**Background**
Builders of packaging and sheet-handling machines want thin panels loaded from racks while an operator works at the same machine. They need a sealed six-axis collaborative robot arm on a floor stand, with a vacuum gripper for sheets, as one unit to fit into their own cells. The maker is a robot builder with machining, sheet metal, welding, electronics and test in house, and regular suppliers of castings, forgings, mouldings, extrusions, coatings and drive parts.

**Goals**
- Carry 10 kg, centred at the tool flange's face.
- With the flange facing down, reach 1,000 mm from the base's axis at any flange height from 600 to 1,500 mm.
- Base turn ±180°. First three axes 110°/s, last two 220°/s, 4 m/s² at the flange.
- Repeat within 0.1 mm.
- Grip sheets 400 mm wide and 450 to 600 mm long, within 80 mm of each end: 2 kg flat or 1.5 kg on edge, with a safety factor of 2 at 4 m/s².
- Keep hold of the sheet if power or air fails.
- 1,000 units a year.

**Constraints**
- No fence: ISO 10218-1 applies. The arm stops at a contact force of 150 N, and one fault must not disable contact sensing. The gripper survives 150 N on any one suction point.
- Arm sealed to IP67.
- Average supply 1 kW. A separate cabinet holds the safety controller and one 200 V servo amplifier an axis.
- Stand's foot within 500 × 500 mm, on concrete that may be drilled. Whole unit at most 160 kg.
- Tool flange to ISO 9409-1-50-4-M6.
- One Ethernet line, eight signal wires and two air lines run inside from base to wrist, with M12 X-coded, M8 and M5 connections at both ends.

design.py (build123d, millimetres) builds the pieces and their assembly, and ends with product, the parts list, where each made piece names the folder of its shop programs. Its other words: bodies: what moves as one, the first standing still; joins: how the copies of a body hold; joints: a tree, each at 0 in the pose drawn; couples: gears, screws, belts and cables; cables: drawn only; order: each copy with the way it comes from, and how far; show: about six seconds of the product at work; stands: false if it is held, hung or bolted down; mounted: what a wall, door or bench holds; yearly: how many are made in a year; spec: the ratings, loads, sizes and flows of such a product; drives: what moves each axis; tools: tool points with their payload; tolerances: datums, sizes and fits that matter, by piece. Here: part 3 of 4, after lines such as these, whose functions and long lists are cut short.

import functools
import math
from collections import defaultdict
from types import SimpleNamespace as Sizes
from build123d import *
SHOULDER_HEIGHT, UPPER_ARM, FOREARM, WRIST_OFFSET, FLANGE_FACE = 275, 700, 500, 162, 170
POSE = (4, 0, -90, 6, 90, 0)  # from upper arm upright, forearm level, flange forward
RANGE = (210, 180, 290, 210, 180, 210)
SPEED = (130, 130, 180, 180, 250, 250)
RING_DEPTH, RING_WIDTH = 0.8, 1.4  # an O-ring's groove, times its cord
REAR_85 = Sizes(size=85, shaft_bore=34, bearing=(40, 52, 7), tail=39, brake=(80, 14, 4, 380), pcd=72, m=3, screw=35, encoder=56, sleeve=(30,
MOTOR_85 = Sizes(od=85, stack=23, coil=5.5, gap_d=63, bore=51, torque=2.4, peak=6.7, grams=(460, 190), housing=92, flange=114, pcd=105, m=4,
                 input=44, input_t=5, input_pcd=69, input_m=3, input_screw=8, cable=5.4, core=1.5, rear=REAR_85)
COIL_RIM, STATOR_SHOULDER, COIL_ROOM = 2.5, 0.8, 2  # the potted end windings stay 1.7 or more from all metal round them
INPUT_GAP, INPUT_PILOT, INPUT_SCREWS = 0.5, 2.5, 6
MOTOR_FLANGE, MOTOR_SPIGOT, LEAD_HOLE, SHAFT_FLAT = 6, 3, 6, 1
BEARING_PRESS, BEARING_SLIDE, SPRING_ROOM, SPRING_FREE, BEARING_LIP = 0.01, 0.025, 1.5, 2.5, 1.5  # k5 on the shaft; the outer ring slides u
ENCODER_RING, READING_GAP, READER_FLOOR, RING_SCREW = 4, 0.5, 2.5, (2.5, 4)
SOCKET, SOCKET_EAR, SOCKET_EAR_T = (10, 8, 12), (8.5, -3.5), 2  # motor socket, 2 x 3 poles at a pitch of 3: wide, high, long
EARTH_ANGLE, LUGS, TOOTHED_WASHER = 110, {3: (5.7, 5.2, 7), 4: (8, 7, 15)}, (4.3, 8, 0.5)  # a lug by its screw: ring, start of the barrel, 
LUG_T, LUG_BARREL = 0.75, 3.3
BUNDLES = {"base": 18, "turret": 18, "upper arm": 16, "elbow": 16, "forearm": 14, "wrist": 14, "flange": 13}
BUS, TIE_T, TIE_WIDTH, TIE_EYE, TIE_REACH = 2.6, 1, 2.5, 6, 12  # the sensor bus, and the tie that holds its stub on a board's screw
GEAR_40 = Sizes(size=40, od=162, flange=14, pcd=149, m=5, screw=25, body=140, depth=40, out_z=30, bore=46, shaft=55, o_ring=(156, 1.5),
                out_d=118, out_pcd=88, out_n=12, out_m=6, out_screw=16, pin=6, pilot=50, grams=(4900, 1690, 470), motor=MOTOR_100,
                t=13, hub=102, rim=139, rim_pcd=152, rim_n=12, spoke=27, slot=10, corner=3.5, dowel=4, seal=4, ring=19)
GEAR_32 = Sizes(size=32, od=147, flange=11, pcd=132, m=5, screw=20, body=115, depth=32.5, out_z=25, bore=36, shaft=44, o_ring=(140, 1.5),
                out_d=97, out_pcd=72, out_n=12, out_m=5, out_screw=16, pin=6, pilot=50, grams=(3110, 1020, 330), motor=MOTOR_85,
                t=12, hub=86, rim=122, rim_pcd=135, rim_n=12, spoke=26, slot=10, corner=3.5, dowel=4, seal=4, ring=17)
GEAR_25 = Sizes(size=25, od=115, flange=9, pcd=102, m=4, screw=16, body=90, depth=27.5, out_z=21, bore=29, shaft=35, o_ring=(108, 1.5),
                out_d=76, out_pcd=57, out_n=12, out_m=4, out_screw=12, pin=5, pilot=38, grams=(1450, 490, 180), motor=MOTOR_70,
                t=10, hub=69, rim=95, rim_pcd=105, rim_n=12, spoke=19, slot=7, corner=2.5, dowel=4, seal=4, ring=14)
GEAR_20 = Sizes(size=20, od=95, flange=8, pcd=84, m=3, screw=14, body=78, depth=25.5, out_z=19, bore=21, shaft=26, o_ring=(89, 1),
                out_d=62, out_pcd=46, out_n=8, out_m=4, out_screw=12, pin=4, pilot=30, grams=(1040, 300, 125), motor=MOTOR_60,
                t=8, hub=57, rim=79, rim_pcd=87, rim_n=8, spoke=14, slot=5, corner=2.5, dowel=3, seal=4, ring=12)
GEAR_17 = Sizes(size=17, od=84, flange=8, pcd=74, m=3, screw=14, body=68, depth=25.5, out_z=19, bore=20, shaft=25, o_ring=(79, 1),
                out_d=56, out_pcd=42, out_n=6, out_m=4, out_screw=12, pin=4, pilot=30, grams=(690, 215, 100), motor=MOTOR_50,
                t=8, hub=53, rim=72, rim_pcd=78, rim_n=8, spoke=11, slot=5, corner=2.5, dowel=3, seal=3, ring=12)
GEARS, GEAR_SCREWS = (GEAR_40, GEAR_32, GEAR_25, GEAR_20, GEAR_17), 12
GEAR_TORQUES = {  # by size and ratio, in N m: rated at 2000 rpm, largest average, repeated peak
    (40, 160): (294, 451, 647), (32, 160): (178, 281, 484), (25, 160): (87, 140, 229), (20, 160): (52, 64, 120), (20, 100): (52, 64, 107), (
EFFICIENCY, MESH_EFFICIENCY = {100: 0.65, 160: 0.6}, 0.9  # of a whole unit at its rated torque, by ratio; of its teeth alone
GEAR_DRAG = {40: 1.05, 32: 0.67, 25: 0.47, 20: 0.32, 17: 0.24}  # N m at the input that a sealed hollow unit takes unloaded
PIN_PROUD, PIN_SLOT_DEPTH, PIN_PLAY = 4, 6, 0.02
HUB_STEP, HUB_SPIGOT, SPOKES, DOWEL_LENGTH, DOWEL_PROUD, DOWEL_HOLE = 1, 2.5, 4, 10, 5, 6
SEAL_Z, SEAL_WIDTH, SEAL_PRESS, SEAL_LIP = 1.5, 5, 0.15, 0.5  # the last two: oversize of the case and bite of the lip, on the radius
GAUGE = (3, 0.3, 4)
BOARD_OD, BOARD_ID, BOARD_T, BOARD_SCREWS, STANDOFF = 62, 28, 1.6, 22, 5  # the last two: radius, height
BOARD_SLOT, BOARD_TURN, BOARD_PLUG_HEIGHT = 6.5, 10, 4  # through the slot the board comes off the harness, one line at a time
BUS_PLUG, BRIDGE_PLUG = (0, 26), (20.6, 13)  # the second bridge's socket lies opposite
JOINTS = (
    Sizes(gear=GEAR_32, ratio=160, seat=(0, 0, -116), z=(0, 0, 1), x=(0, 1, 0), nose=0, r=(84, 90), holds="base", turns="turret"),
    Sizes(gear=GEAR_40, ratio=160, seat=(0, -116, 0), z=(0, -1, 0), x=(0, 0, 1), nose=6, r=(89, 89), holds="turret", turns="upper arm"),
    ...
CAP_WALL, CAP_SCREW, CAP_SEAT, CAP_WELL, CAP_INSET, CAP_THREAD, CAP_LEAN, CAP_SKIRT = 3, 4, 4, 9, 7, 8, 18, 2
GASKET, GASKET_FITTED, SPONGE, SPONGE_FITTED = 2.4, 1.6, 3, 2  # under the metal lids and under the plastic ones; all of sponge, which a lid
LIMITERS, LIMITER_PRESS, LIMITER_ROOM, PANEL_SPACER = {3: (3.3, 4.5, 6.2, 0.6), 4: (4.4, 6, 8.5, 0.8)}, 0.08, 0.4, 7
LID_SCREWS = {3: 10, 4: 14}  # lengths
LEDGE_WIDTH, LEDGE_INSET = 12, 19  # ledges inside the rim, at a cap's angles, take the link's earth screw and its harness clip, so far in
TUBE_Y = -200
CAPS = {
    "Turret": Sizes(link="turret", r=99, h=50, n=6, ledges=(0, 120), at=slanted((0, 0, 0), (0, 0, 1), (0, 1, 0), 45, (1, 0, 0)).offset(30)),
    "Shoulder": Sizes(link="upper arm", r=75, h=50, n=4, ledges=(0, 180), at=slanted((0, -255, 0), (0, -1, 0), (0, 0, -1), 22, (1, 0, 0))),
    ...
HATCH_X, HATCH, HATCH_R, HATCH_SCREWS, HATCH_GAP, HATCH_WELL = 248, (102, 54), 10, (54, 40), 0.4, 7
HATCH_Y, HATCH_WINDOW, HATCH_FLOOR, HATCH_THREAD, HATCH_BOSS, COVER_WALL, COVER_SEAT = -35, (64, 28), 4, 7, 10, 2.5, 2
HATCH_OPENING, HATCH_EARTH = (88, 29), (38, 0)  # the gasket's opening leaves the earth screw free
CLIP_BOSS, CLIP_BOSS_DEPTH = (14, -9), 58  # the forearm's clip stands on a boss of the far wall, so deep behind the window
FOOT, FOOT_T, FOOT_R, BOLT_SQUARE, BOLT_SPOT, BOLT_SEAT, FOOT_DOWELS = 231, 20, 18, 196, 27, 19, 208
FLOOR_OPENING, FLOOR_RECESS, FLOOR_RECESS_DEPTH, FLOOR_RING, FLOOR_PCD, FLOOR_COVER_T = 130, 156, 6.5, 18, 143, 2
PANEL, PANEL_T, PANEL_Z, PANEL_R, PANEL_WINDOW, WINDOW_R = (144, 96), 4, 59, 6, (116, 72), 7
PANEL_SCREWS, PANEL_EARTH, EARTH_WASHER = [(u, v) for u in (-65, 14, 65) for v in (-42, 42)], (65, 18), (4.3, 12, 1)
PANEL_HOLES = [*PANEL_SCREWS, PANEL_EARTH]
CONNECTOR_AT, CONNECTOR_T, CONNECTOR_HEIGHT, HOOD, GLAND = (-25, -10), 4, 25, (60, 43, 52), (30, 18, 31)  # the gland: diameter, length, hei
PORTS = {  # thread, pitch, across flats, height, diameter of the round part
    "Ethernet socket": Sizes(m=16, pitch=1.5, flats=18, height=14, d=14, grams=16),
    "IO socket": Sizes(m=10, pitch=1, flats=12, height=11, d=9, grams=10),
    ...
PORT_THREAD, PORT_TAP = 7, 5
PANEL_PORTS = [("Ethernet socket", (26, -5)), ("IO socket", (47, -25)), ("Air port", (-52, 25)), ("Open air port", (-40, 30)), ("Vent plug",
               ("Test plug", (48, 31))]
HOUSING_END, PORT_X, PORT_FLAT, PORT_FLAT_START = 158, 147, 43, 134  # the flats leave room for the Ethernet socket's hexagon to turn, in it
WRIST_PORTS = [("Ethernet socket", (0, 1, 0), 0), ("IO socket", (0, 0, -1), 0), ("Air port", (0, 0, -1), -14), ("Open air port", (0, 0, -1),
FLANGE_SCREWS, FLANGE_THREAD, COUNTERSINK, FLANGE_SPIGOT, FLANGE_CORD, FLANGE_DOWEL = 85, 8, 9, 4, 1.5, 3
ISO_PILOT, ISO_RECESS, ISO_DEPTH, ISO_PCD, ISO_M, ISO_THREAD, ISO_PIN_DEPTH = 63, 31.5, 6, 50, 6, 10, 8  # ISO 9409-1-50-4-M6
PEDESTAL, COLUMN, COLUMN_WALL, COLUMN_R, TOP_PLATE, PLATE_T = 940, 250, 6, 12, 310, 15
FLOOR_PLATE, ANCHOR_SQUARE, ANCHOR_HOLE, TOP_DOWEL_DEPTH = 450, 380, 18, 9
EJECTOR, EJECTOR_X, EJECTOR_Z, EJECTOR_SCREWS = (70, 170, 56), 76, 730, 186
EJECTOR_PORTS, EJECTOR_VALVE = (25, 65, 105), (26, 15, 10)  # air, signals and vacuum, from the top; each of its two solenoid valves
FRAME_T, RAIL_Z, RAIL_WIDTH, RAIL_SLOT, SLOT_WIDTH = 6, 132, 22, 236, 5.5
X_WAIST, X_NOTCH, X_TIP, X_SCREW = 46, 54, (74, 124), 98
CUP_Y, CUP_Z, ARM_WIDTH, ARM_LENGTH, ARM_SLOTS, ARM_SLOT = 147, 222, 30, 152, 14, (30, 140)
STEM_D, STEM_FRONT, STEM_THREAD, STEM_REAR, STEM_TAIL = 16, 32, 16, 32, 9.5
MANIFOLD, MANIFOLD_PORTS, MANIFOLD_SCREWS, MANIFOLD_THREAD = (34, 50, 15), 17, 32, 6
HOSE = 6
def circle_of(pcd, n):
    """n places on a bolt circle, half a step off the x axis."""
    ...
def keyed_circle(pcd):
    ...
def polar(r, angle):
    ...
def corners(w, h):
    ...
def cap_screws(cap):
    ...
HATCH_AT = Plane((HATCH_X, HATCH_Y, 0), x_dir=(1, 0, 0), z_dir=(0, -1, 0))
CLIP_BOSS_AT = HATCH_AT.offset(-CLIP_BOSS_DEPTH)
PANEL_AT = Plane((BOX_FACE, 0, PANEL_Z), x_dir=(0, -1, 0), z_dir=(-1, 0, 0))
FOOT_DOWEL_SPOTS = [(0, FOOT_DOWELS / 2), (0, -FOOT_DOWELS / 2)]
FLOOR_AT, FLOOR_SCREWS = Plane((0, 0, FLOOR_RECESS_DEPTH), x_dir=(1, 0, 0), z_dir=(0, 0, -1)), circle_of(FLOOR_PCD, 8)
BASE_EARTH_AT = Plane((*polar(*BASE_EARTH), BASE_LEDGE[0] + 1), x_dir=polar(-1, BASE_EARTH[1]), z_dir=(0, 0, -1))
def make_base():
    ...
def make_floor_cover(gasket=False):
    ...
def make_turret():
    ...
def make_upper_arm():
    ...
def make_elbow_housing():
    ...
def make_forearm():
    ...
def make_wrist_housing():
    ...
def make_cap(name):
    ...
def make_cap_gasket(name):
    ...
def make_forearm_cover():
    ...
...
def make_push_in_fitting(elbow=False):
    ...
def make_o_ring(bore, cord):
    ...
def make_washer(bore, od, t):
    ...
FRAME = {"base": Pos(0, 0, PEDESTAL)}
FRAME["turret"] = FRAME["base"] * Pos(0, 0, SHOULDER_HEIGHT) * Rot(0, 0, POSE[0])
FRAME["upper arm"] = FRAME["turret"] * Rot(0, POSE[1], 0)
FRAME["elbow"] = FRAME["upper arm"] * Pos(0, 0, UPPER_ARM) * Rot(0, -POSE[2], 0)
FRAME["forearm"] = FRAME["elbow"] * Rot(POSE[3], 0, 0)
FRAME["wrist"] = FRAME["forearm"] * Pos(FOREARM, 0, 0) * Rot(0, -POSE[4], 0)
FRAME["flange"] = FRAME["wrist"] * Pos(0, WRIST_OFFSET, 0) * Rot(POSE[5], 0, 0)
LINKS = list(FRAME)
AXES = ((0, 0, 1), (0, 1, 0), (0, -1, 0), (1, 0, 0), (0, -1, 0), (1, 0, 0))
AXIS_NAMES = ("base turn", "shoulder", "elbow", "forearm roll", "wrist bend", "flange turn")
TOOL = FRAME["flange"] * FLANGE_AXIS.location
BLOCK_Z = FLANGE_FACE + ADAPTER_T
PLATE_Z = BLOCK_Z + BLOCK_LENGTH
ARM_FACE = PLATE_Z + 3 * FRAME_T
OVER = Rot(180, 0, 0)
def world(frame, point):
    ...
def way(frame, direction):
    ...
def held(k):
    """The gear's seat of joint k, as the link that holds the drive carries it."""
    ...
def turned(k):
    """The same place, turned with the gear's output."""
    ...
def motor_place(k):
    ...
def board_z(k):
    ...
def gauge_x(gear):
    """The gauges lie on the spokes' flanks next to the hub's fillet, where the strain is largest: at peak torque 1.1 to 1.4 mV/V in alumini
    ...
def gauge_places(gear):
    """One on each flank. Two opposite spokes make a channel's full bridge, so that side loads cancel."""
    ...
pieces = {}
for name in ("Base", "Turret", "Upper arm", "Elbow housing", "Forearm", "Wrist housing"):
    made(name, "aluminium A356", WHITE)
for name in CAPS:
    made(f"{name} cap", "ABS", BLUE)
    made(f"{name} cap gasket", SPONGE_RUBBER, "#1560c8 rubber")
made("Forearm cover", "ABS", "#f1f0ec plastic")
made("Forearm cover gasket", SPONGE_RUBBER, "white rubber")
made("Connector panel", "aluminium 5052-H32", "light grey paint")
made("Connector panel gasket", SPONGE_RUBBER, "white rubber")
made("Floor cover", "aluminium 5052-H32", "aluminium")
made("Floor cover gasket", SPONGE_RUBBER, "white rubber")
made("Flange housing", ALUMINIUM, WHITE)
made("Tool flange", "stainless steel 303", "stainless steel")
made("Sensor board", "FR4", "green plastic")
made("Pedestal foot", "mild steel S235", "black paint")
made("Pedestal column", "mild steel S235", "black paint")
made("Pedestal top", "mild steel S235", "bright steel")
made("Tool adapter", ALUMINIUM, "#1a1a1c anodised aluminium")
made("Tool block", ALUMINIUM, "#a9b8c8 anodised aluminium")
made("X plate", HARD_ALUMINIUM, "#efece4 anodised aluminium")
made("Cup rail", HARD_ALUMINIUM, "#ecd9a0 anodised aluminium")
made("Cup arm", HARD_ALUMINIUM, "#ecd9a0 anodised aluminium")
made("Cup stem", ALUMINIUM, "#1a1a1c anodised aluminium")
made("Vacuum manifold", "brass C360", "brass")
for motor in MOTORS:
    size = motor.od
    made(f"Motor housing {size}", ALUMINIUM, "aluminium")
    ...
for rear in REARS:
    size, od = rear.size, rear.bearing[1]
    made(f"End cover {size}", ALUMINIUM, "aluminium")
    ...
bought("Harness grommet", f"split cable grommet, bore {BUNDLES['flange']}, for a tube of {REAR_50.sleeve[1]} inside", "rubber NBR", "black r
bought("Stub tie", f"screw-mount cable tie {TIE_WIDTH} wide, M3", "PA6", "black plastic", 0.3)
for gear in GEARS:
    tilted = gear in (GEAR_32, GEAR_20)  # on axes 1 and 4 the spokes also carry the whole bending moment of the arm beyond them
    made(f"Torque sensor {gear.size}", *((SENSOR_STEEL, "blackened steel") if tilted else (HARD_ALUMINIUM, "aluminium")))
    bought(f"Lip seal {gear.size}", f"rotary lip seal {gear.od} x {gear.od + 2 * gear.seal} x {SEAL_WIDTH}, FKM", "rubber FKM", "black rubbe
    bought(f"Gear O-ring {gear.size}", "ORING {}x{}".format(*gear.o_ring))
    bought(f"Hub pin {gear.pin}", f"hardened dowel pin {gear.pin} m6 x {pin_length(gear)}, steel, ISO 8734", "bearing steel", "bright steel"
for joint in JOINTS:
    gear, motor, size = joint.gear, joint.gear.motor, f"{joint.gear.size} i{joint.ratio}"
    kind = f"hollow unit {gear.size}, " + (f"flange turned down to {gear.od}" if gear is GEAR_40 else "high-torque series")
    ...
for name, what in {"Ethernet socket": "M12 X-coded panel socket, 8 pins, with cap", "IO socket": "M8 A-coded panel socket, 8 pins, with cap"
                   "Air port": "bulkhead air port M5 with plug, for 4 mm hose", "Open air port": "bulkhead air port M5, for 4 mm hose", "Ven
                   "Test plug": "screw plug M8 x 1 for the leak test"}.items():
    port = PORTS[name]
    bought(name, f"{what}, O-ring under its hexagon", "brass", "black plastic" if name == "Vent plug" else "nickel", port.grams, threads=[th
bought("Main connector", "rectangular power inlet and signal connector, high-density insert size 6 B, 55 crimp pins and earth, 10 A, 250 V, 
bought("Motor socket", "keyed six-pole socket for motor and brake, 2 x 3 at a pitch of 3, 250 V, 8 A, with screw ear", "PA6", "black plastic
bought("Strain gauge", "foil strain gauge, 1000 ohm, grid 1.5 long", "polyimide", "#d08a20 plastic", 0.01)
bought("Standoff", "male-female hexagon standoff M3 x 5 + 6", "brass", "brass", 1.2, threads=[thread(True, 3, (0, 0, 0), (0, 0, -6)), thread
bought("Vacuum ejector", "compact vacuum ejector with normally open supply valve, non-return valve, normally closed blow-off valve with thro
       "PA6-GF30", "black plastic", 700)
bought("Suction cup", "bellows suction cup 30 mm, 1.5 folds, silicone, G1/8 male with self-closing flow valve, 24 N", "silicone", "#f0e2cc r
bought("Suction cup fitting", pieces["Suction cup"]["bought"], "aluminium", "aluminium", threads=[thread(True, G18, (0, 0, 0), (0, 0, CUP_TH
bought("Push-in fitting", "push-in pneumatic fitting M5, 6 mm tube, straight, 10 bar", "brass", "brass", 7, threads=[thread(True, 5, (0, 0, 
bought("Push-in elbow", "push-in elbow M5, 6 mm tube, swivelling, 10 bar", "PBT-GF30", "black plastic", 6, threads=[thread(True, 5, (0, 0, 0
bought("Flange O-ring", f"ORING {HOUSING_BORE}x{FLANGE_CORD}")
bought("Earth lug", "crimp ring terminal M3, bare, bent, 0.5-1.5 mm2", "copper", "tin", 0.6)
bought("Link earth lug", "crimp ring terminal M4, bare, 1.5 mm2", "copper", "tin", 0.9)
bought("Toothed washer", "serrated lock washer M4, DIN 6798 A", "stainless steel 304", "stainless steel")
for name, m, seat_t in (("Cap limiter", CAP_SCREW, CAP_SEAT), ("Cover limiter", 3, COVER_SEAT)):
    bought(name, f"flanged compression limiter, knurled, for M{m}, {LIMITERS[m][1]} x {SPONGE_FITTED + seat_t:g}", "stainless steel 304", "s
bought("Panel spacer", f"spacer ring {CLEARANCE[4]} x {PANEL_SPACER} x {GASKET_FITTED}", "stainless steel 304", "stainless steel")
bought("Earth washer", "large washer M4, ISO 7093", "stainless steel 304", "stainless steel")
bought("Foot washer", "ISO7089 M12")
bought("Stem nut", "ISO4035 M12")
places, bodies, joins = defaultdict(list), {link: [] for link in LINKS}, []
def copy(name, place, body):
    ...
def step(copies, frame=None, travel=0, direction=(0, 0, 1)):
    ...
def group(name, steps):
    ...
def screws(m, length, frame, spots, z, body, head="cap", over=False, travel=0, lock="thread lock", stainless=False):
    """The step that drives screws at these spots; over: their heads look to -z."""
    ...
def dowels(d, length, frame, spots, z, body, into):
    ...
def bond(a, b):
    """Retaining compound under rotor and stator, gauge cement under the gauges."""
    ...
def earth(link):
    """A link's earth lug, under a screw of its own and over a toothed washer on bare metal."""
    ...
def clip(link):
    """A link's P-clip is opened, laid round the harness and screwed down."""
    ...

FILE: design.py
def motor_lug(k):
    return motor_place(k) * Rot(0, 0, EARTH_ANGLE) * Pos(JOINTS[k].gear.motor.pcd / 2, 0, -MOTOR_FLANGE) * OVER * Rot(0, 0, 90)


def on_ledge(name, n):
    """The screw's place on a cap seat's ledge, with x toward the middle."""
    cap = CAPS[name]
    return FRAME[cap.link] * cap.at.location * Rot(0, 0, cap.ledges[n]) * Pos(cap.r - LEDGE_INSET, 0, 0) * Rot(0, 0, 180)


def stub_tie(k):
    """Under a board's screw, with its loop outside the board."""
    return turned(k) * Rot(0, 0, 180) * Pos(BOARD_SCREWS, 0, board_z(k) + BOARD_T)


EARTH_PLACES = {"base": FRAME["base"] * BASE_EARTH_AT.location, "turret": on_ledge("Turret", 0), "upper arm": on_ledge("Shoulder", 0), "elbow": on_ledge("Elbow", 0),
                "forearm": FRAME["forearm"] * HATCH_AT.location * Pos(*HATCH_EARTH) * Rot(0, 0, 180), "wrist": on_ledge("Wrist", 0)}
CLIPS = {"base": motor_place(0) * Pos(REAR_85.pcd / 2, 0, motor_levels(MOTOR_85).cover) * OVER, "turret": on_ledge("Turret", 1), "upper arm": on_ledge("Shoulder", 1),
         "elbow": on_ledge("Elbow", 1), "forearm": FRAME["forearm"] * CLIP_BOSS_AT.location * Pos(*CLIP_BOSS) * Rot(0, 0, 90), "wrist": on_ledge("Wrist", 1)}


def joint_torques(joint):
    """Lasting and peak torque of a drive: what the motor gives through the gear and past its drag, up to the gear's largest average and repeated peak."""
    gear, (_, average, peak) = joint.gear, GEAR_TORQUES[joint.gear.size, joint.ratio]

    def output(torque):
        return joint.ratio * min(torque * EFFICIENCY[joint.ratio], (torque - GEAR_DRAG[gear.size]) * MESH_EFFICIENCY)

    return {"rated": int(min(output(gear.motor.torque), average)), "peak": int(min(output(gear.motor.peak), peak))}


link_copy = {link: copy(name, FRAME[link], link) for link, name in zip(LINKS, ("Base", "Turret", "Upper arm", "Elbow housing", "Forearm", "Wrist housing"))}
link_copy["flange"] = copy("Flange housing", TOOL, "flange")
joints, couples, drives, sleeves = [], [], [], {}


def encoder_ring(name, rear, at, body):
    """A ring goes against its shoulder, and its set screw is tightened from the side."""
    screw = at * Plane((ring_seat(rear, name == "Output")[1] + RING_SCREW[1], 0, -ENCODER_RING / 2), z_dir=(1, 0, 0)).location
    return [step(copy(f"{name} encoder ring {rear.size}", at, body), at, 12, (0, 0, -1)), screws(*RING_SCREW, screw, [(0, 0)], 0, body, "set", travel=rear.encoder / 3)]


def build_drive(k):
    """Gear, motor, brake, encoder and sleeve go together on the bench, and then into the link that holds them. They come apart again by their screws."""
    joint, gear, at, out, can = JOINTS[k], JOINTS[k].gear, held(k), turned(k), motor_place(k)
    motor, rear, fixed, moving, spinning, name = gear.motor, gear.motor.rear, joint.holds, joint.turns, f"rotor {k + 1}", f"drive {k + 1}"
    size, z, back, output = motor.od, motor_levels(motor), (0, 0, -1), out * Pos(0, 0, -gear.depth)
    unit = [copy(f"Reducer {part} {gear.size} i{joint.ratio}", place, body) for part, place, body in (("housing", at, fixed), ("output", out, moving), ("input", at, spinning))]
    shaft, rotor = copy(f"Motor shaft {size}", can, spinning), copy(f"Motor rotor {size}", can, spinning)
    bearing = [copy(f"Bearing {ring} ring {rear.size}", can * Pos(0, 0, z.wall), body) for ring, body in (("inner", spinning), ("outer", fixed))]
    housing, stator = copy(f"Motor housing {size}", can, fixed), copy(f"Motor stator {size}", can, fixed)
    spring = copy(f"Wave spring {rear.size}", can * Pos(0, 0, z.rear + BEARING_LIP), fixed)
    brake = [copy(f"Brake {part} {rear.size}", can * Pos(0, 0, z.rear), body) for part, body in (("body", fixed), ("disc", spinning))]
    sleeve = sleeves[k] = copy(f"Cable sleeve {size}", out, moving)
    cover = copy(f"End cover {rear.size}", can * Pos(0, 0, z.reader), fixed)
    sleeve_bearing = [copy(f"Sleeve bearing {ring} ring {rear.size}", can * Pos(0, 0, z.cover), body) for ring, body in (("inner", moving), ("outer", fixed))]
    for a, b in ((rotor, shaft), (stator, housing)):
        bond(a, b)
    joins.extend([[bearing[0], shaft, "press"], [sleeve, unit[1], "press"], [sleeve_bearing[1], cover, "press"]])
    steps = [
        step(unit),
        group(f"{name} rotor", [step(shaft), step(rotor, can, 80, back), step(bearing, can, 40, back)]),
        step(f"@{name} rotor", can, 12, back),
        screws(motor.input_m, motor.input_screw, can, circle_of(motor.input_pcd, INPUT_SCREWS), z.flange, spinning, over=True, travel=z.flange - z.back + 12),
        step(copy(f"Motor O-ring {size}", can * Pos(0, 0, RING_DEPTH / 2 * motor.cord), fixed), can, 95, back),
        group(f"{name} stator", [step(housing), step(spring, can, 75), step(stator, can, 60)]),
        step(f"@{name} stator", can, 95, back),
        screws(motor.m, motor.screw, can, keyed_circle(motor.pcd), -MOTOR_FLANGE, fixed, over=True),
        step(copy("Earth lug", motor_lug(k), fixed), motor_lug(k), 15),
        screws(3, 5, motor_lug(k), [(0, 0)], LUG_T, fixed, travel=15),
        step(brake, can, 25, back),
        *encoder_ring("Motor", rear, can * Pos(0, 0, z.brake - READING_GAP), spinning),
        step(sleeve, at, sleeve_length(gear), back),
        step(copy(f"Encoder reader {rear.size}", can * Pos(0, 0, z.brake), fixed), can, 22, back),
        *encoder_ring("Output", rear, output * Pos(0, 0, z.reader - READING_GAP), moving),
        group(f"{name} cover", [step(cover), step(sleeve_bearing, can, 15)]),
        step(f"@{name} cover", can, 15, back),
        screws(rear.m, rear.screw, can, keyed_circle(rear.pcd), z.cover, fixed, over=True),
        step(copy("Motor socket", can * Pos(*socket_spot(rear), z.cover), fixed), can, 10, back),
        screws(2.5, 6, can, [end_cover_threads(rear)[0][0]], z.cover - SOCKET_EAR_T, fixed, over=True, travel=16),
        step(copy(f"Gear O-ring {gear.size}", at * Pos(0, 0, RING_DEPTH / 2 * gear.o_ring[1]), fixed), at, sleeve_length(gear), back),
    ]
    axis, origin = list(way(FRAME[LINKS[k + 1]], AXES[k])), list(at.position)
    joints.append({"name": AXIS_NAMES[k], "type": "hinge", "on": LINKS[k], "moves": LINKS[k + 1], "at": origin, "axis": axis, "range": [-RANGE[k] - POSE[k], RANGE[k] - POSE[k]]})
    joints.append({"name": f"{AXIS_NAMES[k]} rotor", "type": "hinge", "on": fixed, "moves": spinning, "at": origin, "axis": axis})
    couples.append({"follows": f"{AXIS_NAMES[k]} rotor", "drive": AXIS_NAMES[k], "ratio": -joint.ratio if fixed == LINKS[k] else joint.ratio, "between": [unit[2], unit[1]], "unit": True})
    drives.append({"joint": AXIS_NAMES[k], "by": [stator, rotor], **joint_torques(joint), "speed": SPEED[k], "brake": True})
    dowel = dowels(gear.dowel, DOWEL_LENGTH, at, [(gear.pcd / 2, 0)], DOWEL_PROUD - DOWEL_LENGTH, fixed, link_copy[fixed])
    return [dowel, group(name, steps), step(f"@{name}", at, sleeve_length(gear)), screws(gear.m, gear.screw, at, circle_of(gear.pcd, GEAR_SCREWS), gear.flange, fixed)]


def fit_sensor(k):
    """The torque sensor takes its two pins on the bench, before its gauges. It and the lip seal go into the link that joint k turns."""
    joint, gear, out = JOINTS[k], JOINTS[k].gear, turned(k)
    link, top, back = joint.turns, gear.out_z + HUB_STEP + gear.t, (0, 0, -1)
    sensor = copy(f"Torque sensor {gear.size}", out * Pos(0, 0, gear.out_z), link)
    gauges = [copy("Strain gauge", out * place, link) for place in gauge_places(gear)]
    seal = copy(f"Lip seal {gear.size}", out * Pos(0, 0, SEAL_Z), link)
    for gauge in gauges:
        bond(gauge, sensor)
    hub_pin = copy(f"Hub pin {gear.pin}", out * Pos(*pin_spot(gear)[0], gear.out_z - PIN_PROUD), link)
    joins.extend([[seal, link_copy[link], "press"], [hub_pin, sensor, "press"]])
    rim_pin = dowels(gear.dowel, DOWEL_LENGTH, out, [(gear.rim_pcd / 2, 0)], top + DOWEL_PROUD - DOWEL_LENGTH, link, sensor)
    return [group(f"sensor {k + 1}", [step(sensor), step(hub_pin, out, pin_length(gear), back), rim_pin, step(gauges, out, 12)]),
            step(f"@sensor {k + 1}", out, top + DOWEL_PROUD + joint.nose + 2, back),
            screws(gear.m, gear.screw, out, circle_of(gear.rim_pcd, gear.rim_n), top - gear.t, link, over=True), step(seal, out, joint.nose + 8, back)]


def close_joint(k):
    """The hub screws join the two links; the harness is drawn through its guide, and the sensor's board goes on and takes its three plugs."""
    gear, out, link, z, last = JOINTS[k].gear, turned(k), JOINTS[k].turns, board_z(k), k == len(JOINTS) - 1
    travel = (200, 170, 170, 200, 90, 50)[k]  # in through the cap's opening
    guide = copy("Harness grommet" if last else f"Harness guide {gear.motor.rear.size}", out * Pos(0, 0, sleeve_top(gear)), link)
    joins.append([guide, sleeves[k], "press"])
    steps = [screws(gear.out_m, gear.out_screw, out, circle_of(gear.out_pcd, gear.out_n), z - STANDOFF - gear.out_m - 0.4, link, travel=travel), step(guide, out, travel),
             step([copy("Standoff", out * Pos(x, y, z - STANDOFF), link) for x, y in BOARD_SPOTS], out, travel),
             step(copy("Sensor board", out * Pos(0, 0, z) * Rot(0, 0, -BOARD_TURN), link), out, travel),
             screws(3, 5, out, BOARD_SPOTS if last else BOARD_SPOTS[:1], z + BOARD_T, link, travel=travel)]
    if last:
        return steps
    tie = {"put": [copy("Stub tie", stub_tie(k), link)], "path": [list(way(out, move)) for move in ((0, 0, 12), (BOARD_SCREWS, 0, 0), (0, 0, travel))]}
    return [*steps, tie, screws(3, 6, stub_tie(k), [(0, 0)], TIE_T, link, travel=travel)]


def fit_lid(name, at, link, limiter, m, seat_t, spots, height):
    """A moulded cap or cover: its limiters are pressed in, and it is screwed down on its gasket."""
    lid = copy(name, at * Pos(0, 0, SPONGE_FITTED), link)
    limiters = [copy(limiter, at * Pos(*spot), link) for spot in spots]
    joins.extend([bush, lid, "press"] for bush in limiters)
    return [step(copy(f"{name} gasket", at, link), at, height), group(name.lower(), [step(lid), step(limiters, at, height)]), step(f"@{name.lower()}", at, height),
            screws(m, LID_SCREWS[m], at, spots, SPONGE_FITTED + seat_t + LIMITERS[m][3], link, travel=height, lock="nylon patch", stainless=True)]


def fit_ports(ports, body):
    return [step(copy(name, at, body), at, 12) for name, at in ports]


# Pedestal and base
GROUND = Location()
foot, column = copy("Pedestal foot", GROUND, "base"), copy("Pedestal column", GROUND, "base")
top_plate = copy("Pedestal top", Pos(0, 0, PEDESTAL - PLATE_T), "base")
joins += [[column, foot, "weld"], [top_plate, column, "weld"]]  # fillet welds all round
bolts = corners(BOLT_SQUARE, BOLT_SQUARE)

at = FRAME["base"] * FLOOR_AT.location  # the harness is laid and clipped through the floor, and drawn on from joint to joint
base_unit = group("base unit", [step(link_copy["base"]), *earth("base"), *build_drive(0), *clip("base"), step(copy("Floor cover gasket", at, "base"), at, 10),
                                step([copy("Panel spacer", at * Pos(*spot), "base") for spot in FLOOR_SCREWS], at, 10), step(copy("Floor cover", at * Pos(0, 0, GASKET_FITTED), "base"), at, 10),
                                screws(4, 10, at, FLOOR_SCREWS, GASKET_FITTED + FLOOR_COVER_T, "base", "button", stainless=True)])
order = [step(foot), step(column, GROUND, 20), step(top_plate, GROUND, 20), dowels(8, 16, FRAME["base"], FOOT_DOWEL_SPOTS, 1 - TOP_DOWEL_DEPTH, "base", top_plate), base_unit, step("@base unit", GROUND, 20),
         step([copy("Foot washer", FRAME["base"] * Pos(x, y, BOLT_SEAT), "base") for x, y in bolts], GROUND, 120), screws(12, 35, FRAME["base"], bolts, BOLT_SEAT + 2.5, "base", lock=None)]
pieces["Cap screw M12x35"]["finish"] = "zinc steel"

# Axes 1 and 2
order += [group("turret", [step(link_copy["turret"]), *fit_sensor(0)]), step("@turret", held(0), 50), *close_joint(0), *build_drive(1)]
order += [group("upper arm", [step(link_copy["upper arm"]), *fit_sensor(1), *fit_sensor(2)]), step("@upper arm", held(1), 55), *close_joint(1)]

# Axes 3 and 4
drive_3, drive_4 = build_drive(2), build_drive(3)
forearm = group("forearm", [step(link_copy["forearm"]), *fit_sensor(4), *drive_4])
closing = {3: close_joint(3), 2: close_joint(2)}
order += [group("elbow", [step(link_copy["elbow"]), *fit_sensor(3), forearm, step("@forearm", held(3), 40, (0, 0, -1)), *closing[3], *drive_3]),
          step("@elbow", held(2), 45, (0, 0, -1)), *closing[2]]

# Axes 5 and 6
WRIST_SEATS = [(name, TOOL * port_seat(direction, aside).location) for name, direction, aside in WRIST_PORTS]
flange_unit = group("flange unit", [step(link_copy["flange"]), *fit_sensor(5)])
order += [group("wrist", [step(link_copy["wrist"]), *build_drive(4), *build_drive(5), flange_unit, step("@flange unit", held(5), 70)]),
          step("@wrist", held(4), 65, (0, 0, -1)), *close_joint(4), *close_joint(5), *fit_ports(WRIST_SEATS, "flange")]
flange_ring, tool_flange = copy("Flange O-ring", TOOL * Pos(0, 0, HOUSING_END - RING_DEPTH / 2 * FLANGE_CORD), "flange"), copy("Tool flange", TOOL, "flange")
order += [dowels(FLANGE_DOWEL, DOWEL_LENGTH, TOOL, FLANGE_DOWEL_SPOT, HOUSING_END + DOWEL_PROUD - DOWEL_LENGTH, "flange", link_copy["flange"]), step(flange_ring, TOOL, 10),
          step(tool_flange, TOOL, 10), screws(4, 12, TOOL, circle_of(FLANGE_SCREWS, 4), FLANGE_FACE - ISO_DEPTH, "flange", "countersunk", stainless=True)]

# Harness clips, earth lugs, connector panel, cover and caps
order += [entry for link in LINKS[1:-1] for entry in (*clip(link), *earth(link))]
at = FRAME["base"] * PANEL_AT.location
PANEL_FACE = at * Pos(0, 0, GASKET_FITTED + PANEL_T)
PANEL_SEATS = [(name, PANEL_FACE * Pos(u, v)) for name, (u, v) in PANEL_PORTS]
CONNECTOR_PLACE = PANEL_FACE * Pos(*CONNECTOR_AT)
order += [step(copy("Connector panel gasket", at, "base"), at, 40), step([copy("Panel spacer", at * Pos(*spot), "base") for spot in PANEL_HOLES], at, 10),
          step(copy("Connector panel", at * Pos(0, 0, GASKET_FITTED), "base"), at, 40), screws(4, 10, PANEL_FACE, PANEL_SCREWS, 0, "base", "button", stainless=True),
          step(copy("Earth washer", PANEL_FACE * Pos(*PANEL_EARTH), "base"), at, 10), screws(4, 12, PANEL_FACE, [PANEL_EARTH], EARTH_WASHER[2], "base", "button", stainless=True),
          *fit_ports(PANEL_SEATS, "base"),
          step(copy("Main connector", CONNECTOR_PLACE, "base"), at, 40), screws(4, 8, PANEL_FACE, CONNECTOR_SPOTS, CONNECTOR_T, "base", stainless=True)]  # the thread lock seals these four
order += fit_lid("Forearm cover", FRAME["forearm"] * HATCH_AT.location, "forearm", "Cover limiter", 3, COVER_SEAT, corners(*HATCH_SCREWS), 25)
for name, cap in CAPS.items():
    order += fit_lid(f"{name} cap", FRAME[cap.link] * cap.at.location, cap.link, "Cap limiter", CAP_SCREW, CAP_SEAT, cap_screws(cap), cap.h + 15)

# The vacuum stays when 24 V or air fails, and a cup that is off the sheet is meant to shut itself; whether it does so through the thin inner hose is to be tested.
# To let go, the ejector's supply valve shuts and its blow-off valve
# feeds air in on the cups' side of the non-return valve: 15 l/min would fill the line and cups, 0.07 l, in 0.2 s, but the inner hose holds the air back.
# The vacuum switch on the stand therefore changes before the cups do, and the arm waits after it, at gripping and at letting go, for a time to be found by test.
adapter = copy("Tool adapter", TOOL * Pos(0, 0, FLANGE_FACE), "flange")
order += [dowels(ISO_M, 20, TOOL, ISO_PIN, FLANGE_FACE + 1 - ISO_PIN_DEPTH, "flange", tool_flange), step(adapter, TOOL, 15), screws(ISO_M, 16, TOOL, circle_of(ISO_PCD, 4), BLOCK_Z - ISO_M - 0.4, "flange"),
          step(copy("Tool block", TOOL * Pos(0, 0, BLOCK_Z), "flange"), TOOL, 15), step(copy("X plate", TOOL * Pos(0, 0, PLATE_Z), "flange"), TOOL, 15),
          screws(6, 75, TOOL, BLOCK_SPOTS, PLATE_Z + FRAME_T, "flange")]
at = TOOL * Pos(0, 0, PLATE_Z + FRAME_T)
FITTINGS = [at * port.location for port in manifold_ports()]
order += [group("manifold", [step(copy("Vacuum manifold", at, "flange")), *[step(copy("Push-in fitting", place, "flange"), place, 8) for place in FITTINGS]]),
          step("@manifold", at, 20), screws(4, 20, at, MANIFOLD_SPOTS, MANIFOLD[2], "flange"),
          step([copy("Cup rail", at * Pos(0, side * RAIL_Z, 0), "flange") for side in (1, -1)], at, 20), screws(5, 12, at, corners(2 * X_SCREW, 2 * RAIL_Z), FRAME_T, "flange", "button")]
ARMS = [TOOL * Pos(i * CUP_Y, j * CUP_Z, ARM_FACE) * Rot(0, 0, -90 * j) for i, j in corners(2, 2)]
order += [step([copy("Cup arm", arm * Pos(0, 0, -FRAME_T), "flange") for arm in ARMS], TOOL, 15),
          screws(5, 12, TOOL, [(x, side * RAIL_Z) for x, _ in RAIL_SPOTS for side in (1, -1)], ARM_FACE, "flange", "button"),
          step([copy("Cup stem", arm, "flange") for arm in ARMS], TOOL, 40), step([copy("Stem nut", arm * Pos(0, 0, -FRAME_T) * OVER, "flange") for arm in ARMS], TOOL * OVER, 30),
          step([copy("Push-in elbow", arm * Pos(0, 0, -STEM_REAR) * OVER, "flange") for arm in ARMS], TOOL * OVER, 8),
          *[step([copy(name, arm * Pos(0, 0, STEM_FRONT) * OVER, "flange") for name in ("Suction cup fitting", "Suction cup")], TOOL, 12) for arm in ARMS]]

# Vacuum supply
order += [step(copy("Vacuum ejector", EJECTOR_AT.location, "base"), EJECTOR_AT.location, 20), screws(5, 10, EJECTOR_AT.location, EJECTOR_SPOTS, 4, "base")]
# The vacuum goes in at the panel's open air port and comes out at the wrist's; an elbow on each lays its hose along the base and the flange unit
VACUUM_ENDS = [place * Pos(0, 0, PORTS["Open air port"].height) for _, place in (PANEL_SEATS[3], WRIST_SEATS[3])]
order += fit_ports([("Push-in elbow", VACUUM_ENDS[0])], "base") + fit_ports([("Push-in elbow", VACUUM_ENDS[1])], "flange")

# ================================================================ cables
# Supply rails, all from the controller cabinet through the main connector, and each fused there:
#   200 V three-phase, one servo amplifier an axis: peaks of 7 A on axis 1, 8 A on axis 2, 5 A on axis 3 and 3 A on axes 4 to 6
#   24 V, 2.3 A, one switched output a brake; 12 V, 0.1 A from each amplifier for its encoder; 12 V, 0.7 A from the safety unit for the six sensor boards
# Each drive has an orange cable of its own from its amplifier: U, V, W, earth and the brake pair to the motor socket, and a screened pair to the encoder, read at 16 kHz.
#   The encoder also reports the winding's thermistor, on which the amplifier stops at 110 deg C.
# Sensor boards: the safety unit's two RS-485 channels, at 1 Mbit/s, by the violet bus with a stub to each board, 0.85 m at most; terminated in the cabinet and on the last board.
#   Gauges: wired as two full bridges on the bench, each with a plug to the board.
# Earth: 1.5 mm2 from the main connector to a lug on each casting; the flange unit has nothing over 24 V in it.
# User lines from the base panel to the wrist: Ethernet as four loose screened pairs, eight I/O wires of 1.5 A, two hoses of soft polyurethane, the second of which carries the gripper's vacuum.
#   The ejector takes 24 V and air from the cell.
# The stop buttons are on the cabinet and the pendant: by their two channels the amplifiers stop the arm, and then the motor contactors open and the brake rail drops.
# The main connector takes 18 phases, 7 brake wires, 12 encoder wires and the bus' 6 on its pins, and earths and screens on its earth.
# The harness is of loose, greased, fine-stranded ETFE cores and pairs, drawn as one round line for each purpose, but four for Ethernet. It is threaded with its contacts crimped on, and
# the plugs' housings are clipped on after; these are left off
# Each link clamps it once, on a wrap of felt that is squeezed by 1. Every splice lies under a clip and every branch leaves there, to stay within its link;
# each bus stub is tied at its board. From clip to clip the lines lie bare and unspliced, and turn freely in one joint's sleeve, half of which they fill at most:
# 0.62, 0.55, 1.02, 0.59, 0.52 and 0.59 m from axis 1 to axis 6, which twist by 285 to 355 deg/m at the ends of their ranges. That shears an Ethernet pair by 0.6%;
# its bends there are of 11 diameters or more.
cables = []
HARNESS_BEND, FIXED_BEND, PAIR, EARTH_WIRE = 25, 12, 2, "#7fb81e rubber"  # the second: of the Ethernet pairs, where they lie still
FAN, LANE_TURN, DRIVE_1_PINS, EARTH_PIN = 38, 105, (21, -11), (21, 11)  # the run in which the lines gather; the lanes' angle, which faces the hoses to the wrist's ports
ETHERNET = 2.45 * PAIR  # its four pairs lie in the middle of the harness
DRIVE_LINES = {f"drive {k + 1}": (joint.gear.motor.cable, "orange rubber") for k, joint in enumerate(JOINTS)}
LINES = {"Ethernet": (ETHERNET, "black rubber"), "IO": (3.3, "grey rubber"), "air 1": (4, "blue plastic"), "air 2": (4, "blue plastic"),
         "bus": (BUS, "violet rubber"), "earth": (2.2, EARTH_WIRE), **DRIVE_LINES}
RING = ("air 1", "IO", "air 2", "drive 5", "earth", "drive 2", "drive 4", "drive 3", "bus", "drive 6")  # the others lie round it in this order
CROSSING = {  # inside each link: the harness' corners up to the clip, its two corners on the clip's axis, and its corners on to the next joint
    "base": ([], (-20, 81), [(74, -46, 31), (2, -75, 69), (-22, -48, 20), (0, 0, 14)]),
    "turret": ([(0, 0, -63)], (37, -25), [(-48, 27, 49), (12, 46, 57), (0, 31, 0)]),
    "upper arm": ([(0, -185, 0), (38, -236, 25), (2, -257, -46)], (-27, 24), [(0, -215, 84), (0, TUBE_Y - 15, 280), (0, TUBE_Y, 480), (0, TUBE_Y, UPPER_ARM)]),
    "elbow": ([(0, 49, 0)], (31, -45), [(-48, -33, 34), (-27, 29, 61), (17, 69, -18), (36, -1, -64), (66, 0, 0)]),
    "forearm": ([(227, 0, 0)], (17, -40), [(345, 0, -22), (390, -8, 20), (435, -25, 0), (FOREARM, -27, 0)]),
    "wrist": ([(0, 149, 0), (-29, 156, 23)], (44, -33), [(-105, 172, -47), (-46, 116, -1), (-59, 173, 61), (-135, 187, 11), (-115, 214, -28), (6, WRIST_OFFSET, 0)]),
}
INLETS = {  # corners in the base, from the panel's sockets to the harness, to drive 1 and to the earth lug
    "Ethernet": [(-77, 44, 27)], "IO": [(-25, 41, 19)], "air 1": [(-30, 32, 25)], "air 2": [(-50, 36, 30), (-34, 48, 6)],
    "drive 1": [(-87, 16, 31), (-59, 35, 28), (-47, 26, 10)], "base earth": [(-33, -11, 17)],
}
BRANCHES = {  # for each end: its link, how far from the middle of the clip it leaves its lane, and its own corners
    "drive 2": ("turret", -31, (-55, 41, -52), (-14, 48, -29)), "drive 3": ("elbow", -10, (-57, 8, -42), (-43, 34, -19)), "drive 4": ("forearm", -23, (277, -26, 0)),
    "drive 5": ("wrist", -19), "drive 6": ("wrist", -11, (-56, 198, -29), (-36, 171, -16)), "board 1": ("turret", 13, (14, -3, -55)),
    "board 2": ("upper arm", -12, (7, -230, -22)), "board 3": ("upper arm", 10, (-20, -264, 26), (1, -244, 76), (27, -164, 710)),
    "board 4": ("elbow", 9, (-11, 40, -64), (35, 0, -23), (74, -31, 11)), "board 5": ("forearm", -8, (283, 7, 1), (427, -29, 14)),
    "turret earth": ("turret", 10, (-22, 89, -16)), "upper arm earth": ("upper arm", -9, (-46, -268, -26)), "elbow earth": ("elbow", 15),
    "forearm earth": ("forearm", 17), "wrist earth": ("wrist", -15, (-41, 191, -12)),
}


def lay(d, finish, path):
    """A cable along straight runs with round bends; path: (body, point) at its ends and corners, and a bend's radius if it isn't the least."""
    through, runs = [], [b[1] - a[1] for a, b in zip(path, path[1:])]
    radii = [corner[2] if len(corner) > 2 else 3.2 * d for corner in path[1:-1]]
    cuts = [0, *(radius * math.tan(math.radians(a.get_angle(b)) / 2) for radius, a, b in zip(radii, runs, runs[1:])), 0]
    for n, run in enumerate(runs):
        fit, along = min(1, run.length / (cuts[n] + cuts[n + 1] + 1e-6)), run.normalized()
        start, end = path[n][1] + along * cuts[n] * fit, path[n + 1][1] - along * cuts[n + 1] * fit
        through.append([path[n][0], list(start), list(along)])
        if (end - start).length > 0.3:
            through.append([path[n + 1][0], list(end), list(along)])
    cables.append({"d": d, "finish": finish, "through": through})


def drape(d, finish, *points):
    """A cable that hangs free; points: (body, frame, point, direction)."""
    cables.append({"d": d, "finish": finish, "through": [[body, list(world(frame, point)), list(way(frame, heading).normalized())] for body, frame, point, heading in points]})


def inside(link, *points, frame=None):
    return [(link, world(frame or FRAME[link], point)) for point in points]


def alongside(path, across, offsets):
    """A line that keeps its place beside a path through every bend; across: where the offsets' x points at the start."""
    runs = [(b[1] - a[1]).normalized() for a, b in zip(path, path[1:])]
    found = []
    for (link, corner, *radius), before, after, (x, y) in zip(path, runs[:1] + runs, runs + runs[-1:], offsets):
        side, mitre, inward = across * x + before.cross(across) * y, (before + after).normalized(), after - before * before.dot(after)
        nearer = side.dot(inward.normalized()) if inward.length > 1e-6 else 0
        found.append((link, corner + side - before * side.dot(mitre) / before.dot(mitre), *[r - nearer for r in radius]))
        across = across - mitre * 2 * across.dot(mitre)
    return found


def lane_spot(name, link):
    """A line's place in the bundle that a link's clip holds. Drives 2 and 3 leave the ring, and it closes behind them."""
    if name not in RING:
        return 0, 0
    bore = BUNDLES[link]
    gone = {"drive 2"} if bore == BUNDLES["elbow"] else {"drive 2", "drive 3"} if bore < BUNDLES["elbow"] else set()
    shares = [0 if line in gone else math.asin(LINES[line][0] / (max(bore, BUNDLES["wrist"]) - LINES[line][0])) for line in RING]
    n = RING.index(name)
    return polar((bore - LINES[name][0]) / 2, LANE_TURN + 360 * (sum(shares[:n]) + shares[n] / 2) / sum(shares))


def clip_axis(link):
    return CLIPS[link] * clip_loop(BUNDLES[link]).location


SPINE, HELD_BY, SPLICES = [], [], {}  # the harness' corners, the link whose bundle each belongs to, and the one that lies in each clip
for link, onward in zip(CROSSING, LINKS[1:]):
    before, (start, end), after = CROSSING[link]
    SPLICES[link] = len(SPINE) + len(before) + 1
    SPINE += inside(link, *before) + inside(link, (0, 0, start), (0, 0, 0), (0, 0, end), frame=clip_axis(link)) + inside(link, *after)
    HELD_BY += [link] * (len(before) + 3) + [onward] * len(after)
SPINE = [(*corner, HARNESS_BEND) for corner in SPINE + inside("flange", (PORT_X, 0, 0))]


def lane(name):
    """One line's corners from the base to the flange."""
    start, *line, end = alongside(SPINE, Vector(0, 0, 1), [lane_spot(name, link) for link in HELD_BY + ["flange"]])
    return [start[:2], *line, end[:2]]


def branch(end, line):
    """From the middle of its link's clip, an end follows its lane a little and then goes its own way."""
    link, leave, *own = BRANCHES[end]
    middle = line[SPLICES[link]][1]
    return [(link, middle), (link, middle + way(clip_axis(link), (0, 0, leave)))] + inside(link, *own)


def lay_trunk(name, ends):
    """A line from splice to splice, with a stub from each; ends: {name: the stub's last corners}. Returns the rest of its lane."""
    (d, finish), line = LINES[name], lane(name)
    start, done = into_harness(name), 0
    for end, last in ends.items():
        splice = SPLICES[BRANCHES[end][0]]
        if splice > done:
            lay(d, finish, start + line[done:splice + 1])
        start, done = [], splice
        lay(d, finish, branch(end, line) + last)
    return line[done:]


def from_connector(pin):
    return inside("base", (*pin, -PANEL_T - 2), (*pin, -PANEL_T - 14), frame=CONNECTOR_PLACE)


def into_harness(name):
    """The connector's pins lie as the lanes do, further apart."""
    side = lane(name)[0][1] - SPINE[0][1]
    return from_connector((-1.8 * side.Y, 1.8 * side.Z)) + [("base", SPINE[0][1] + side * 1.5 - Vector(FAN, 0, 0))]


def mouth_of(body, at, d):
    """The last corner and the end of a cable that comes down a place's z axis."""
    return inside(body, (0, 0, 3.2 * d + 1), (0, 0, 0), frame=at)


def motor_socket(k):
    motor = JOINTS[k].gear.motor
    return motor_place(k) * Pos(*socket_spot(motor.rear), motor_levels(motor).cover - SOCKET[2]) * OVER


def board_plug(k, spot):
    return turned(k) * Rot(0, 0, -BOARD_TURN) * Pos(*spot, board_z(k) + BOARD_T + BOARD_PLUG_HEIGHT)


def stub_end(k):
    """A stub's way through its tie and down into the board's socket; the last board lies next to the grommet."""
    link = JOINTS[k].turns
    tied = inside(link, (0, 0, 11), (0, 0, -11), frame=stub_tie(k) * TIE_LOOP.location) if link != "flange" else []
    return tied + inside(link, (0, 0, 13 if tied else 10.5), (0, 0, 0), frame=board_plug(k, BUS_PLUG))


def earth_barrel(link):
    return EARTH_PLACES[link] * Plane((LUGS[4][2], 0, TOOTHED_WASHER[2] + LUG_BARREL / 2), z_dir=(1, 0, 0)).location


for name, (_, start), (_, end), (_, _, aside) in zip(LINES, PANEL_SEATS, WRIST_SEATS, WRIST_PORTS):  # the user lines
    last = [(0, 0, -PORT_THREAD - 6)] * bool(aside) + [(0, 0, -PORT_THREAD)]
    path = mouth_of("base", start * Pos(0, 0, -PORT_THREAD) * OVER, LINES[name][0])[::-1] + inside("base", *INLETS[name]) + lane(name) + inside("flange", *last, frame=end)
    if name == "Ethernet":
        for spot in corners(PAIR, PAIR):
            lay(PAIR, LINES[name][1], alongside([(*corner, FIXED_BEND)[:3] for corner in path], Vector(0, 0, 1), [spot] * len(path)))
    else:
        lay(*LINES[name], path)

for k, (name, (d, finish)) in enumerate(DRIVE_LINES.items()):  # the drives' cables
    link = JOINTS[k].holds
    path = into_harness(name) + lane(name)[:SPLICES[link]] + branch(name, lane(name)) if k else from_connector(DRIVE_1_PINS) + inside(link, *INLETS[name])
    lay(d, finish, path + mouth_of(link, motor_socket(k), d))

lay(*LINES["bus"], lay_trunk("bus", {f"board {k + 1}": stub_end(k) for k in range(5)}) + stub_end(5))
lay_trunk("earth", {f"{link} earth": mouth_of(link, earth_barrel(link), LINES["earth"][0]) for link in LINKS[1:-1]})
lay(*LINES["earth"], from_connector(EARTH_PIN) + inside("base", *INLETS["base earth"]) + mouth_of("base", earth_barrel("base"), LINES["earth"][0]))

# Each drive's leads: from the windings and the brake to the socket, from the socket to the housing's earth lug, from the thermistor to the encoder,
# and the encoder's pair from the cable to its own socket
for k, joint in enumerate(JOINTS):
    motor, can = joint.gear.motor, motor_place(k)
    z, r, back, od = motor_levels(motor), motor.housing / 2 + 2, socket_spot(motor.rear)[1] + SOCKET[1] / 2 - 1, motor.rear.brake[0]
    for n, colour in enumerate(("red", "white", "black")):
        x = (n - 1) * motor.core
        lay(motor.core, f"{colour} rubber", inside(joint.holds, (x, motor.od / 2 - COIL_RIM, z.lead), (x, r, z.lead), (x, r, z.rear - 4), (x, back, z.reader), (x, back, z.cover), frame=can))
    for x, colour in ((-3.2, "red"), (-4.4, "black")):
        lay(1, f"{colour} rubber", inside(joint.holds, (x, od / 2 - 0.5, z.rear - 8), (x, od / 2 + 3, z.rear - 8), (x, od / 2 + 3, z.brake - 4), (x, back, z.reader), (x, back, z.cover), frame=can))
    lug = inside(joint.holds, (LUGS[3][1], 0, LUGS[3][2]), (LUGS[3][1], 0, LUGS[3][2] + 3), frame=motor_lug(k))
    lay(1.3, EARTH_WIRE, lug + inside(joint.holds, (3.5, r + 0.5, z.lead + 4), (3.5, r + 0.5, z.rear - 4), (3.5, back, z.reader), (3.5, back, z.cover), frame=can))
    plug = (Pos(0, 0, z.brake) * encoder_plug(motor.rear)).position
    lay(0.9, "yellow rubber", inside(joint.holds, (0, motor.od / 2 - COIL_RIM, z.lead + 1.6), (0, r + 3, z.lead + 1.6), (*polar(r + 2.5, 70), z.wall), (*polar(r + 1, 50), z.rear),
                                     (plug.X, plug.Y, z.rear - 6), (plug.X, plug.Y, z.brake - 1), frame=can))
    lay(1.8, "orange rubber", inside(joint.holds, *[(motor.cable / 2 + 1, 0, up) for up in (0, 7)], frame=motor_socket(k)) + inside(joint.holds, (plug.X, plug.Y, z.cover - SOCKET[2] - 7), tuple(plug), frame=can))

# The bridges: a wire over each spoke between its two gauges, one round the hub to the opposite spoke, and a lead to the board
for k, joint in enumerate(JOINTS):
    gear, link, top = joint.gear, joint.turns, board_z(k) - STANDOFF
    x, y, low = gauge_x(gear), gear.spoke / 2 + GAUGE[1] + 0.3, top - gear.t / 2
    for n in range(SPOKES):
        lay(0.5, "white rubber", inside(link, (x, y, low), (x, y, top + 0.8), (x, -y, top + 0.8), (x, -y, low), frame=turned(k) * Rot(0, 0, 360 / SPOKES * n)))
    for channel, side in enumerate((1, -1)):
        z, socket = top + 1.3 + channel, board_plug(k, [side * u for u in BRIDGE_PLUG])
        drape(0.9, "white rubber", *[(link, turned(k) * Rot(0, 0, 90 * channel + 45 * n), (x, 0, z), (0, 1, 0)) for n in range(5)])
        radial = turned(k) * Rot(0, 0, math.degrees(math.atan2(BRIDGE_PLUG[1], BRIDGE_PLUG[0])) - BOARD_TURN + 180 * channel)
        over, r = board_z(k) + BOARD_T + BOARD_PLUG_HEIGHT + 4.2, max(x + 4, BOARD_OD / 2 + 2)
        lay(1.2, "white rubber", inside(link, (x, 0, z), (r, 0, z), (r, 0, over), (math.hypot(*BRIDGE_PLUG), 0, over), frame=radial) + inside(link, (0, 0, 0), frame=socket))


def on(link, *points):
    return [(link, FRAME[link], point, heading) for point, heading in points]


def from_ejector(port):
    return [("base", EJECTOR_AT.location, (-EJECTOR[0] / 2 - 14, EJECTOR[1] / 2 - EJECTOR_PORTS[port], EJECTOR[2] / 2), (-1, 0, 0))]


# The vacuum line lies outside only on the base and on the flange unit; between them it is the inner line "air 2"
# After it come the ejector's leads, the Ethernet line and the cable to the cabinet, each cut off beside the pedestal
drape(HOSE, "black rubber", *from_ejector(2), *on("base", ((-118, -140, -175), (-0.6, 0.1, 1)), ((-164, -132, -10), (0, 0, 1)), ((-147, -60, 89), (0, 1, 0))),
      ("base", VACUUM_ENDS[0], (21, 0, 13), (-1, 0, 0)))
drape(HOSE, "black rubber", ("flange", VACUUM_ENDS[1], (21, 0, 13), (1, 0, 0)), *on("flange", ((205, 30, -66), (0.8, 0.6, 0.3)), ((246, 74, -10), (0.6, 0, 1))),
      ("flange", FITTINGS[4], (0, 0, 19), (0, 0, -1)))
drape(6, "#1d9e78 rubber", *from_ejector(0), *on("base", ((-95, -160, -260), (-0.4, 0, -1)), ((-125, -165, -700), (0, 0, -1)), ((-250, -170, 4 + PLATE_T + 2 - PEDESTAL), (-1, 0, -0.2)), ((-420, -170, 3 - PEDESTAL), (-1, 0, 0))))
drape(6, "#1d9e78 rubber", *from_ejector(1), *on("base", ((-70, -165, -330), (-0.3, 0, -1)), ((-100, -190, -720), (0, 0, -1)), ((-250, -195, 4 + PLATE_T + 2 - PEDESTAL), (-1, 0, -0.2)), ((-420, -195, 3 - PEDESTAL), (-1, 0, 0))))
drape(6, "#1d9e78 rubber", ("base", PANEL_SEATS[0][1], (0, 0, PORTS["Ethernet socket"].height), (0, 0, 1)),
      *on("base", ((-176, -110, 25), (0, -1, -0.4)), ((-168, -182, -120), (0, -0.1, -1)), ((-150, -185, -700), (0, 0, -1)), ((-290, -215, 14 - PEDESTAL), (-1, 0, -0.4)), ((-420, -220, 3 - PEDESTAL), (-1, 0, 0))))
drape(22, "black rubber", ("base", CONNECTOR_PLACE, (0, -HOOD[1] / 2 - GLAND[1], CONNECTOR_HEIGHT + GLAND[2]), (0, -1, 0)),
      *on("base", ((-184, -88, -190), (0, -0.2, -1)), ((-168, -100, -720), (0, 0, -1)), ((-300, -100, 18 - PEDESTAL), (-1, 0, -0.2)), ((-420, -100, 11 - PEDESTAL), (-1, 0, 0))))

# Tubes from the manifold to the four cups
for fitting, arm, (i, j) in zip(FITTINGS, ARMS, corners(2, 2)):
    drape(HOSE, "#e8e4d8 plastic", ("flange", fitting, (0, 0, 19), (0, 0, 1)),
          *[("flange", TOOL, (i * x, j * y, PLATE_Z + z), (i * a, j * b, c)) for (x, y, z), (a, b, c) in (((20, 88, 8), (0.4, 1, -0.5)), ((48, 116, -12), (1, 0.6, -0.4)), ((118, 140, -34), (1, 0.5, -0.2)))],
          ("flange", arm * Pos(0, 0, -STEM_REAR) * OVER, (21, 0, 13), (-1, 0, 0)))


def copies_of(name, piece):
    return [place * piece for place in places[name]]


if __name__ == "__main__":
    assembly = Compound(children=[
        *copies_of("Pedestal foot", make_pedestal_foot()),  # Pedestal foot
        *copies_of("Pedestal column", make_pedestal_column()),  # Pedestal column
        *copies_of("Pedestal top", make_pedestal_top()),  # Pedestal top
        *copies_of("Base", make_base()),  # Base
        *copies_of("Turret", make_turret()),  # Turret
        *copies_of("Upper arm", make_upper_arm()),  # Upper arm
        *copies_of("Elbow housing", make_elbow_housing()),  # Elbow housing
        *copies_of("Forearm", make_forearm()),  # Forearm
        *copies_of("Wrist housing", make_wrist_housing()),  # Wrist housing
        *copies_of("Flange housing", make_flange_housing()),  # Flange housing
        *copies_of("Tool flange", make_tool_flange()),  # Tool flange
        *copies_of("Forearm cover", make_forearm_cover()),  # Forearm cover

        *copies_of("Connector panel", make_connector_panel()),  # Connector panel
        *copies_of("Floor cover", make_floor_cover()),  # Floor cover
        *copies_of("Floor cover gasket", make_floor_cover(gasket=True)),  # Floor cover gasket
        *copies_of("Sensor board", make_sensor_board()),  # Sensor board
        *copies_of("Tool adapter", make_tool_adapter()),  # Tool adapter
        *copies_of("Tool block", make_tool_block()),  # Tool block
        *copies_of("X plate", make_x_plate()),  # X plate
        *copies_of("Cup rail", make_cup_rail()),  # Cup rail
        *copies_of("Cup arm", make_cup_arm()),  # Cup arm
        *copies_of("Cup stem", make_cup_stem()),  # Cup stem
        *copies_of("Vacuum manifold", make_vacuum_manifold()),  # Vacuum manifold
        *copies_of("Main connector", make_main_connector()),  # Main connector
        *copies_of("Suction cup fitting", make_suction_cup_fitting()),  # Suction cup fitting
        *copies_of("Motor socket", make_motor_socket()),  # Motor socket
        *copies_of("Strain gauge", make_strain_gauge()),  # Strain gauge
        *copies_of("Vacuum ejector", make_vacuum_ejector()),  # Vacuum ejector
        *copies_of("Suction cup", make_suction_cup()),  # Suction cup
        *copies_of("Push-in fitting", make_push_in_fitting()),  # Push-in fitting
        *copies_of("Push-in elbow", make_push_in_fitting(elbow=True)),  # Push-in elbow
        *copies_of("Forearm cover gasket", make_forearm_cover_gasket()),  # Forearm cover gasket
        *copies_of("Connector panel gasket", make_connector_panel(gasket=True)),  # Connector panel gasket
        *copies_of("Turret cap", make_cap("Turret")),  # Turret cap
        *copies_of("Turret cap gasket", make_cap_gasket("Turret")),  # Turret cap gasket
        *copies_of("Shoulder cap", make_cap("Shoulder")),  # Shoulder cap
        *copies_of("Shoulder cap gasket", make_cap_gasket("Shoulder")),  # Shoulder cap gasket
        *copies_of("Upper arm cap", make_cap("Upper arm")),  # Upper arm cap
        *copies_of("Upper arm cap gasket", make_cap_gasket("Upper arm")),  # Upper arm cap gasket
        *copies_of("Elbow cap", make_cap("Elbow")),  # Elbow cap
        *copies_of("Elbow cap gasket", make_cap_gasket("Elbow")),  # Elbow cap gasket
        *copies_of("Forearm cap", make_cap("Forearm")),  # Forearm cap
        *copies_of("Forearm cap gasket", make_cap_gasket("Forearm")),  # Forearm cap gasket
        *copies_of("Wrist cap", make_cap("Wrist")),  # Wrist cap
        *copies_of("Wrist cap gasket", make_cap_gasket("Wrist")),  # Wrist cap gasket
        *copies_of("Torque sensor 40", make_torque_sensor(GEAR_40)),  # Torque sensor 40
        *copies_of("Lip seal 40", make_lip_seal(GEAR_40)),  # Lip seal 40
        *copies_of("Gear O-ring 40", make_o_ring(*GEAR_40.o_ring)),  # Gear O-ring 40
        *copies_of("Torque sensor 32", make_torque_sensor(GEAR_32)),  # Torque sensor 32
        *copies_of("Lip seal 32", make_lip_seal(GEAR_32)),  # Lip seal 32
        *copies_of("Gear O-ring 32", make_o_ring(*GEAR_32.o_ring)),  # Gear O-ring 32
        *copies_of("Torque sensor 25", make_torque_sensor(GEAR_25)),  # Torque sensor 25
        *copies_of("Lip seal 25", make_lip_seal(GEAR_25)),  # Lip seal 25
        *copies_of("Gear O-ring 25", make_o_ring(*GEAR_25.o_ring)),  # Gear O-ring 25
        *copies_of("Torque sensor 20", make_torque_sensor(GEAR_20)),  # Torque sensor 20
        *copies_of("Lip seal 20", make_lip_seal(GEAR_20)),  # Lip seal 20
        *copies_of("Gear O-ring 20", make_o_ring(*GEAR_20.o_ring)),  # Gear O-ring 20
        *copies_of("Torque sensor 17", make_torque_sensor(GEAR_17)),  # Torque sensor 17
        *copies_of("Lip seal 17", make_lip_seal(GEAR_17)),  # Lip seal 17
        *copies_of("Gear O-ring 17", make_o_ring(*GEAR_17.o_ring)),  # Gear O-ring 17
        *copies_of("Reducer housing 40 i160", make_reducer_housing(GEAR_40)),  # Reducer housing 40 i160
        *copies_of("Reducer output 40 i160", make_reducer_output(GEAR_40)),  # Reducer output 40 i160
        *copies_of("Reducer input 40 i160", make_reducer_input(GEAR_40)),  # Reducer input 40 i160
        *copies_of("Reducer housing 32 i160", make_reducer_housing(GEAR_32)),  # Reducer housing 32 i160
        *copies_of("Reducer output 32 i160", make_reducer_output(GEAR_32)),  # Reducer output 32 i160
        *copies_of("Reducer input 32 i160", make_reducer_input(GEAR_32)),  # Reducer input 32 i160
        *copies_of("Reducer housing 25 i160", make_reducer_housing(GEAR_25)),  # Reducer housing 25 i160
        *copies_of("Reducer output 25 i160", make_reducer_output(GEAR_25)),  # Reducer output 25 i160
        *copies_of("Reducer input 25 i160", make_reducer_input(GEAR_25)),  # Reducer input 25 i160
        *copies_of("Reducer housing 20 i160", make_reducer_housing(GEAR_20)),  # Reducer housing 20 i160
        *copies_of("Reducer output 20 i160", make_reducer_output(GEAR_20)),  # Reducer output 20 i160
        *copies_of("Reducer input 20 i160", make_reducer_input(GEAR_20)),  # Reducer input 20 i160
        *copies_of("Reducer housing 20 i100", make_reducer_housing(GEAR_20)),  # Reducer housing 20 i100
        *copies_of("Reducer output 20 i100", make_reducer_output(GEAR_20)),  # Reducer output 20 i100
        *copies_of("Reducer input 20 i100", make_reducer_input(GEAR_20)),  # Reducer input 20 i100
        *copies_of("Reducer housing 17 i100", make_reducer_housing(GEAR_17)),  # Reducer housing 17 i100
        *copies_of("Reducer output 17 i100", make_reducer_output(GEAR_17)),  # Reducer output 17 i100
        *copies_of("Reducer input 17 i100", make_reducer_input(GEAR_17)),  # Reducer input 17 i100
        *copies_of("Hub pin 6", make_hub_pin(GEAR_32)),  # Hub pin 6
        *copies_of("Hub pin 5", make_hub_pin(GEAR_25)),  # Hub pin 5
        *copies_of("Hub pin 4", make_hub_pin(GEAR_20)),  # Hub pin 4
        *copies_of("Earth washer", make_washer(*EARTH_WASHER)),  # Earth washer
        *copies_of("Earth lug", make_earth_lug(3)),  # Earth lug
        *copies_of("Link earth lug", make_earth_lug(4)),  # Link earth lug
        *copies_of("Toothed washer", make_washer(*TOOTHED_WASHER)),  # Toothed washer
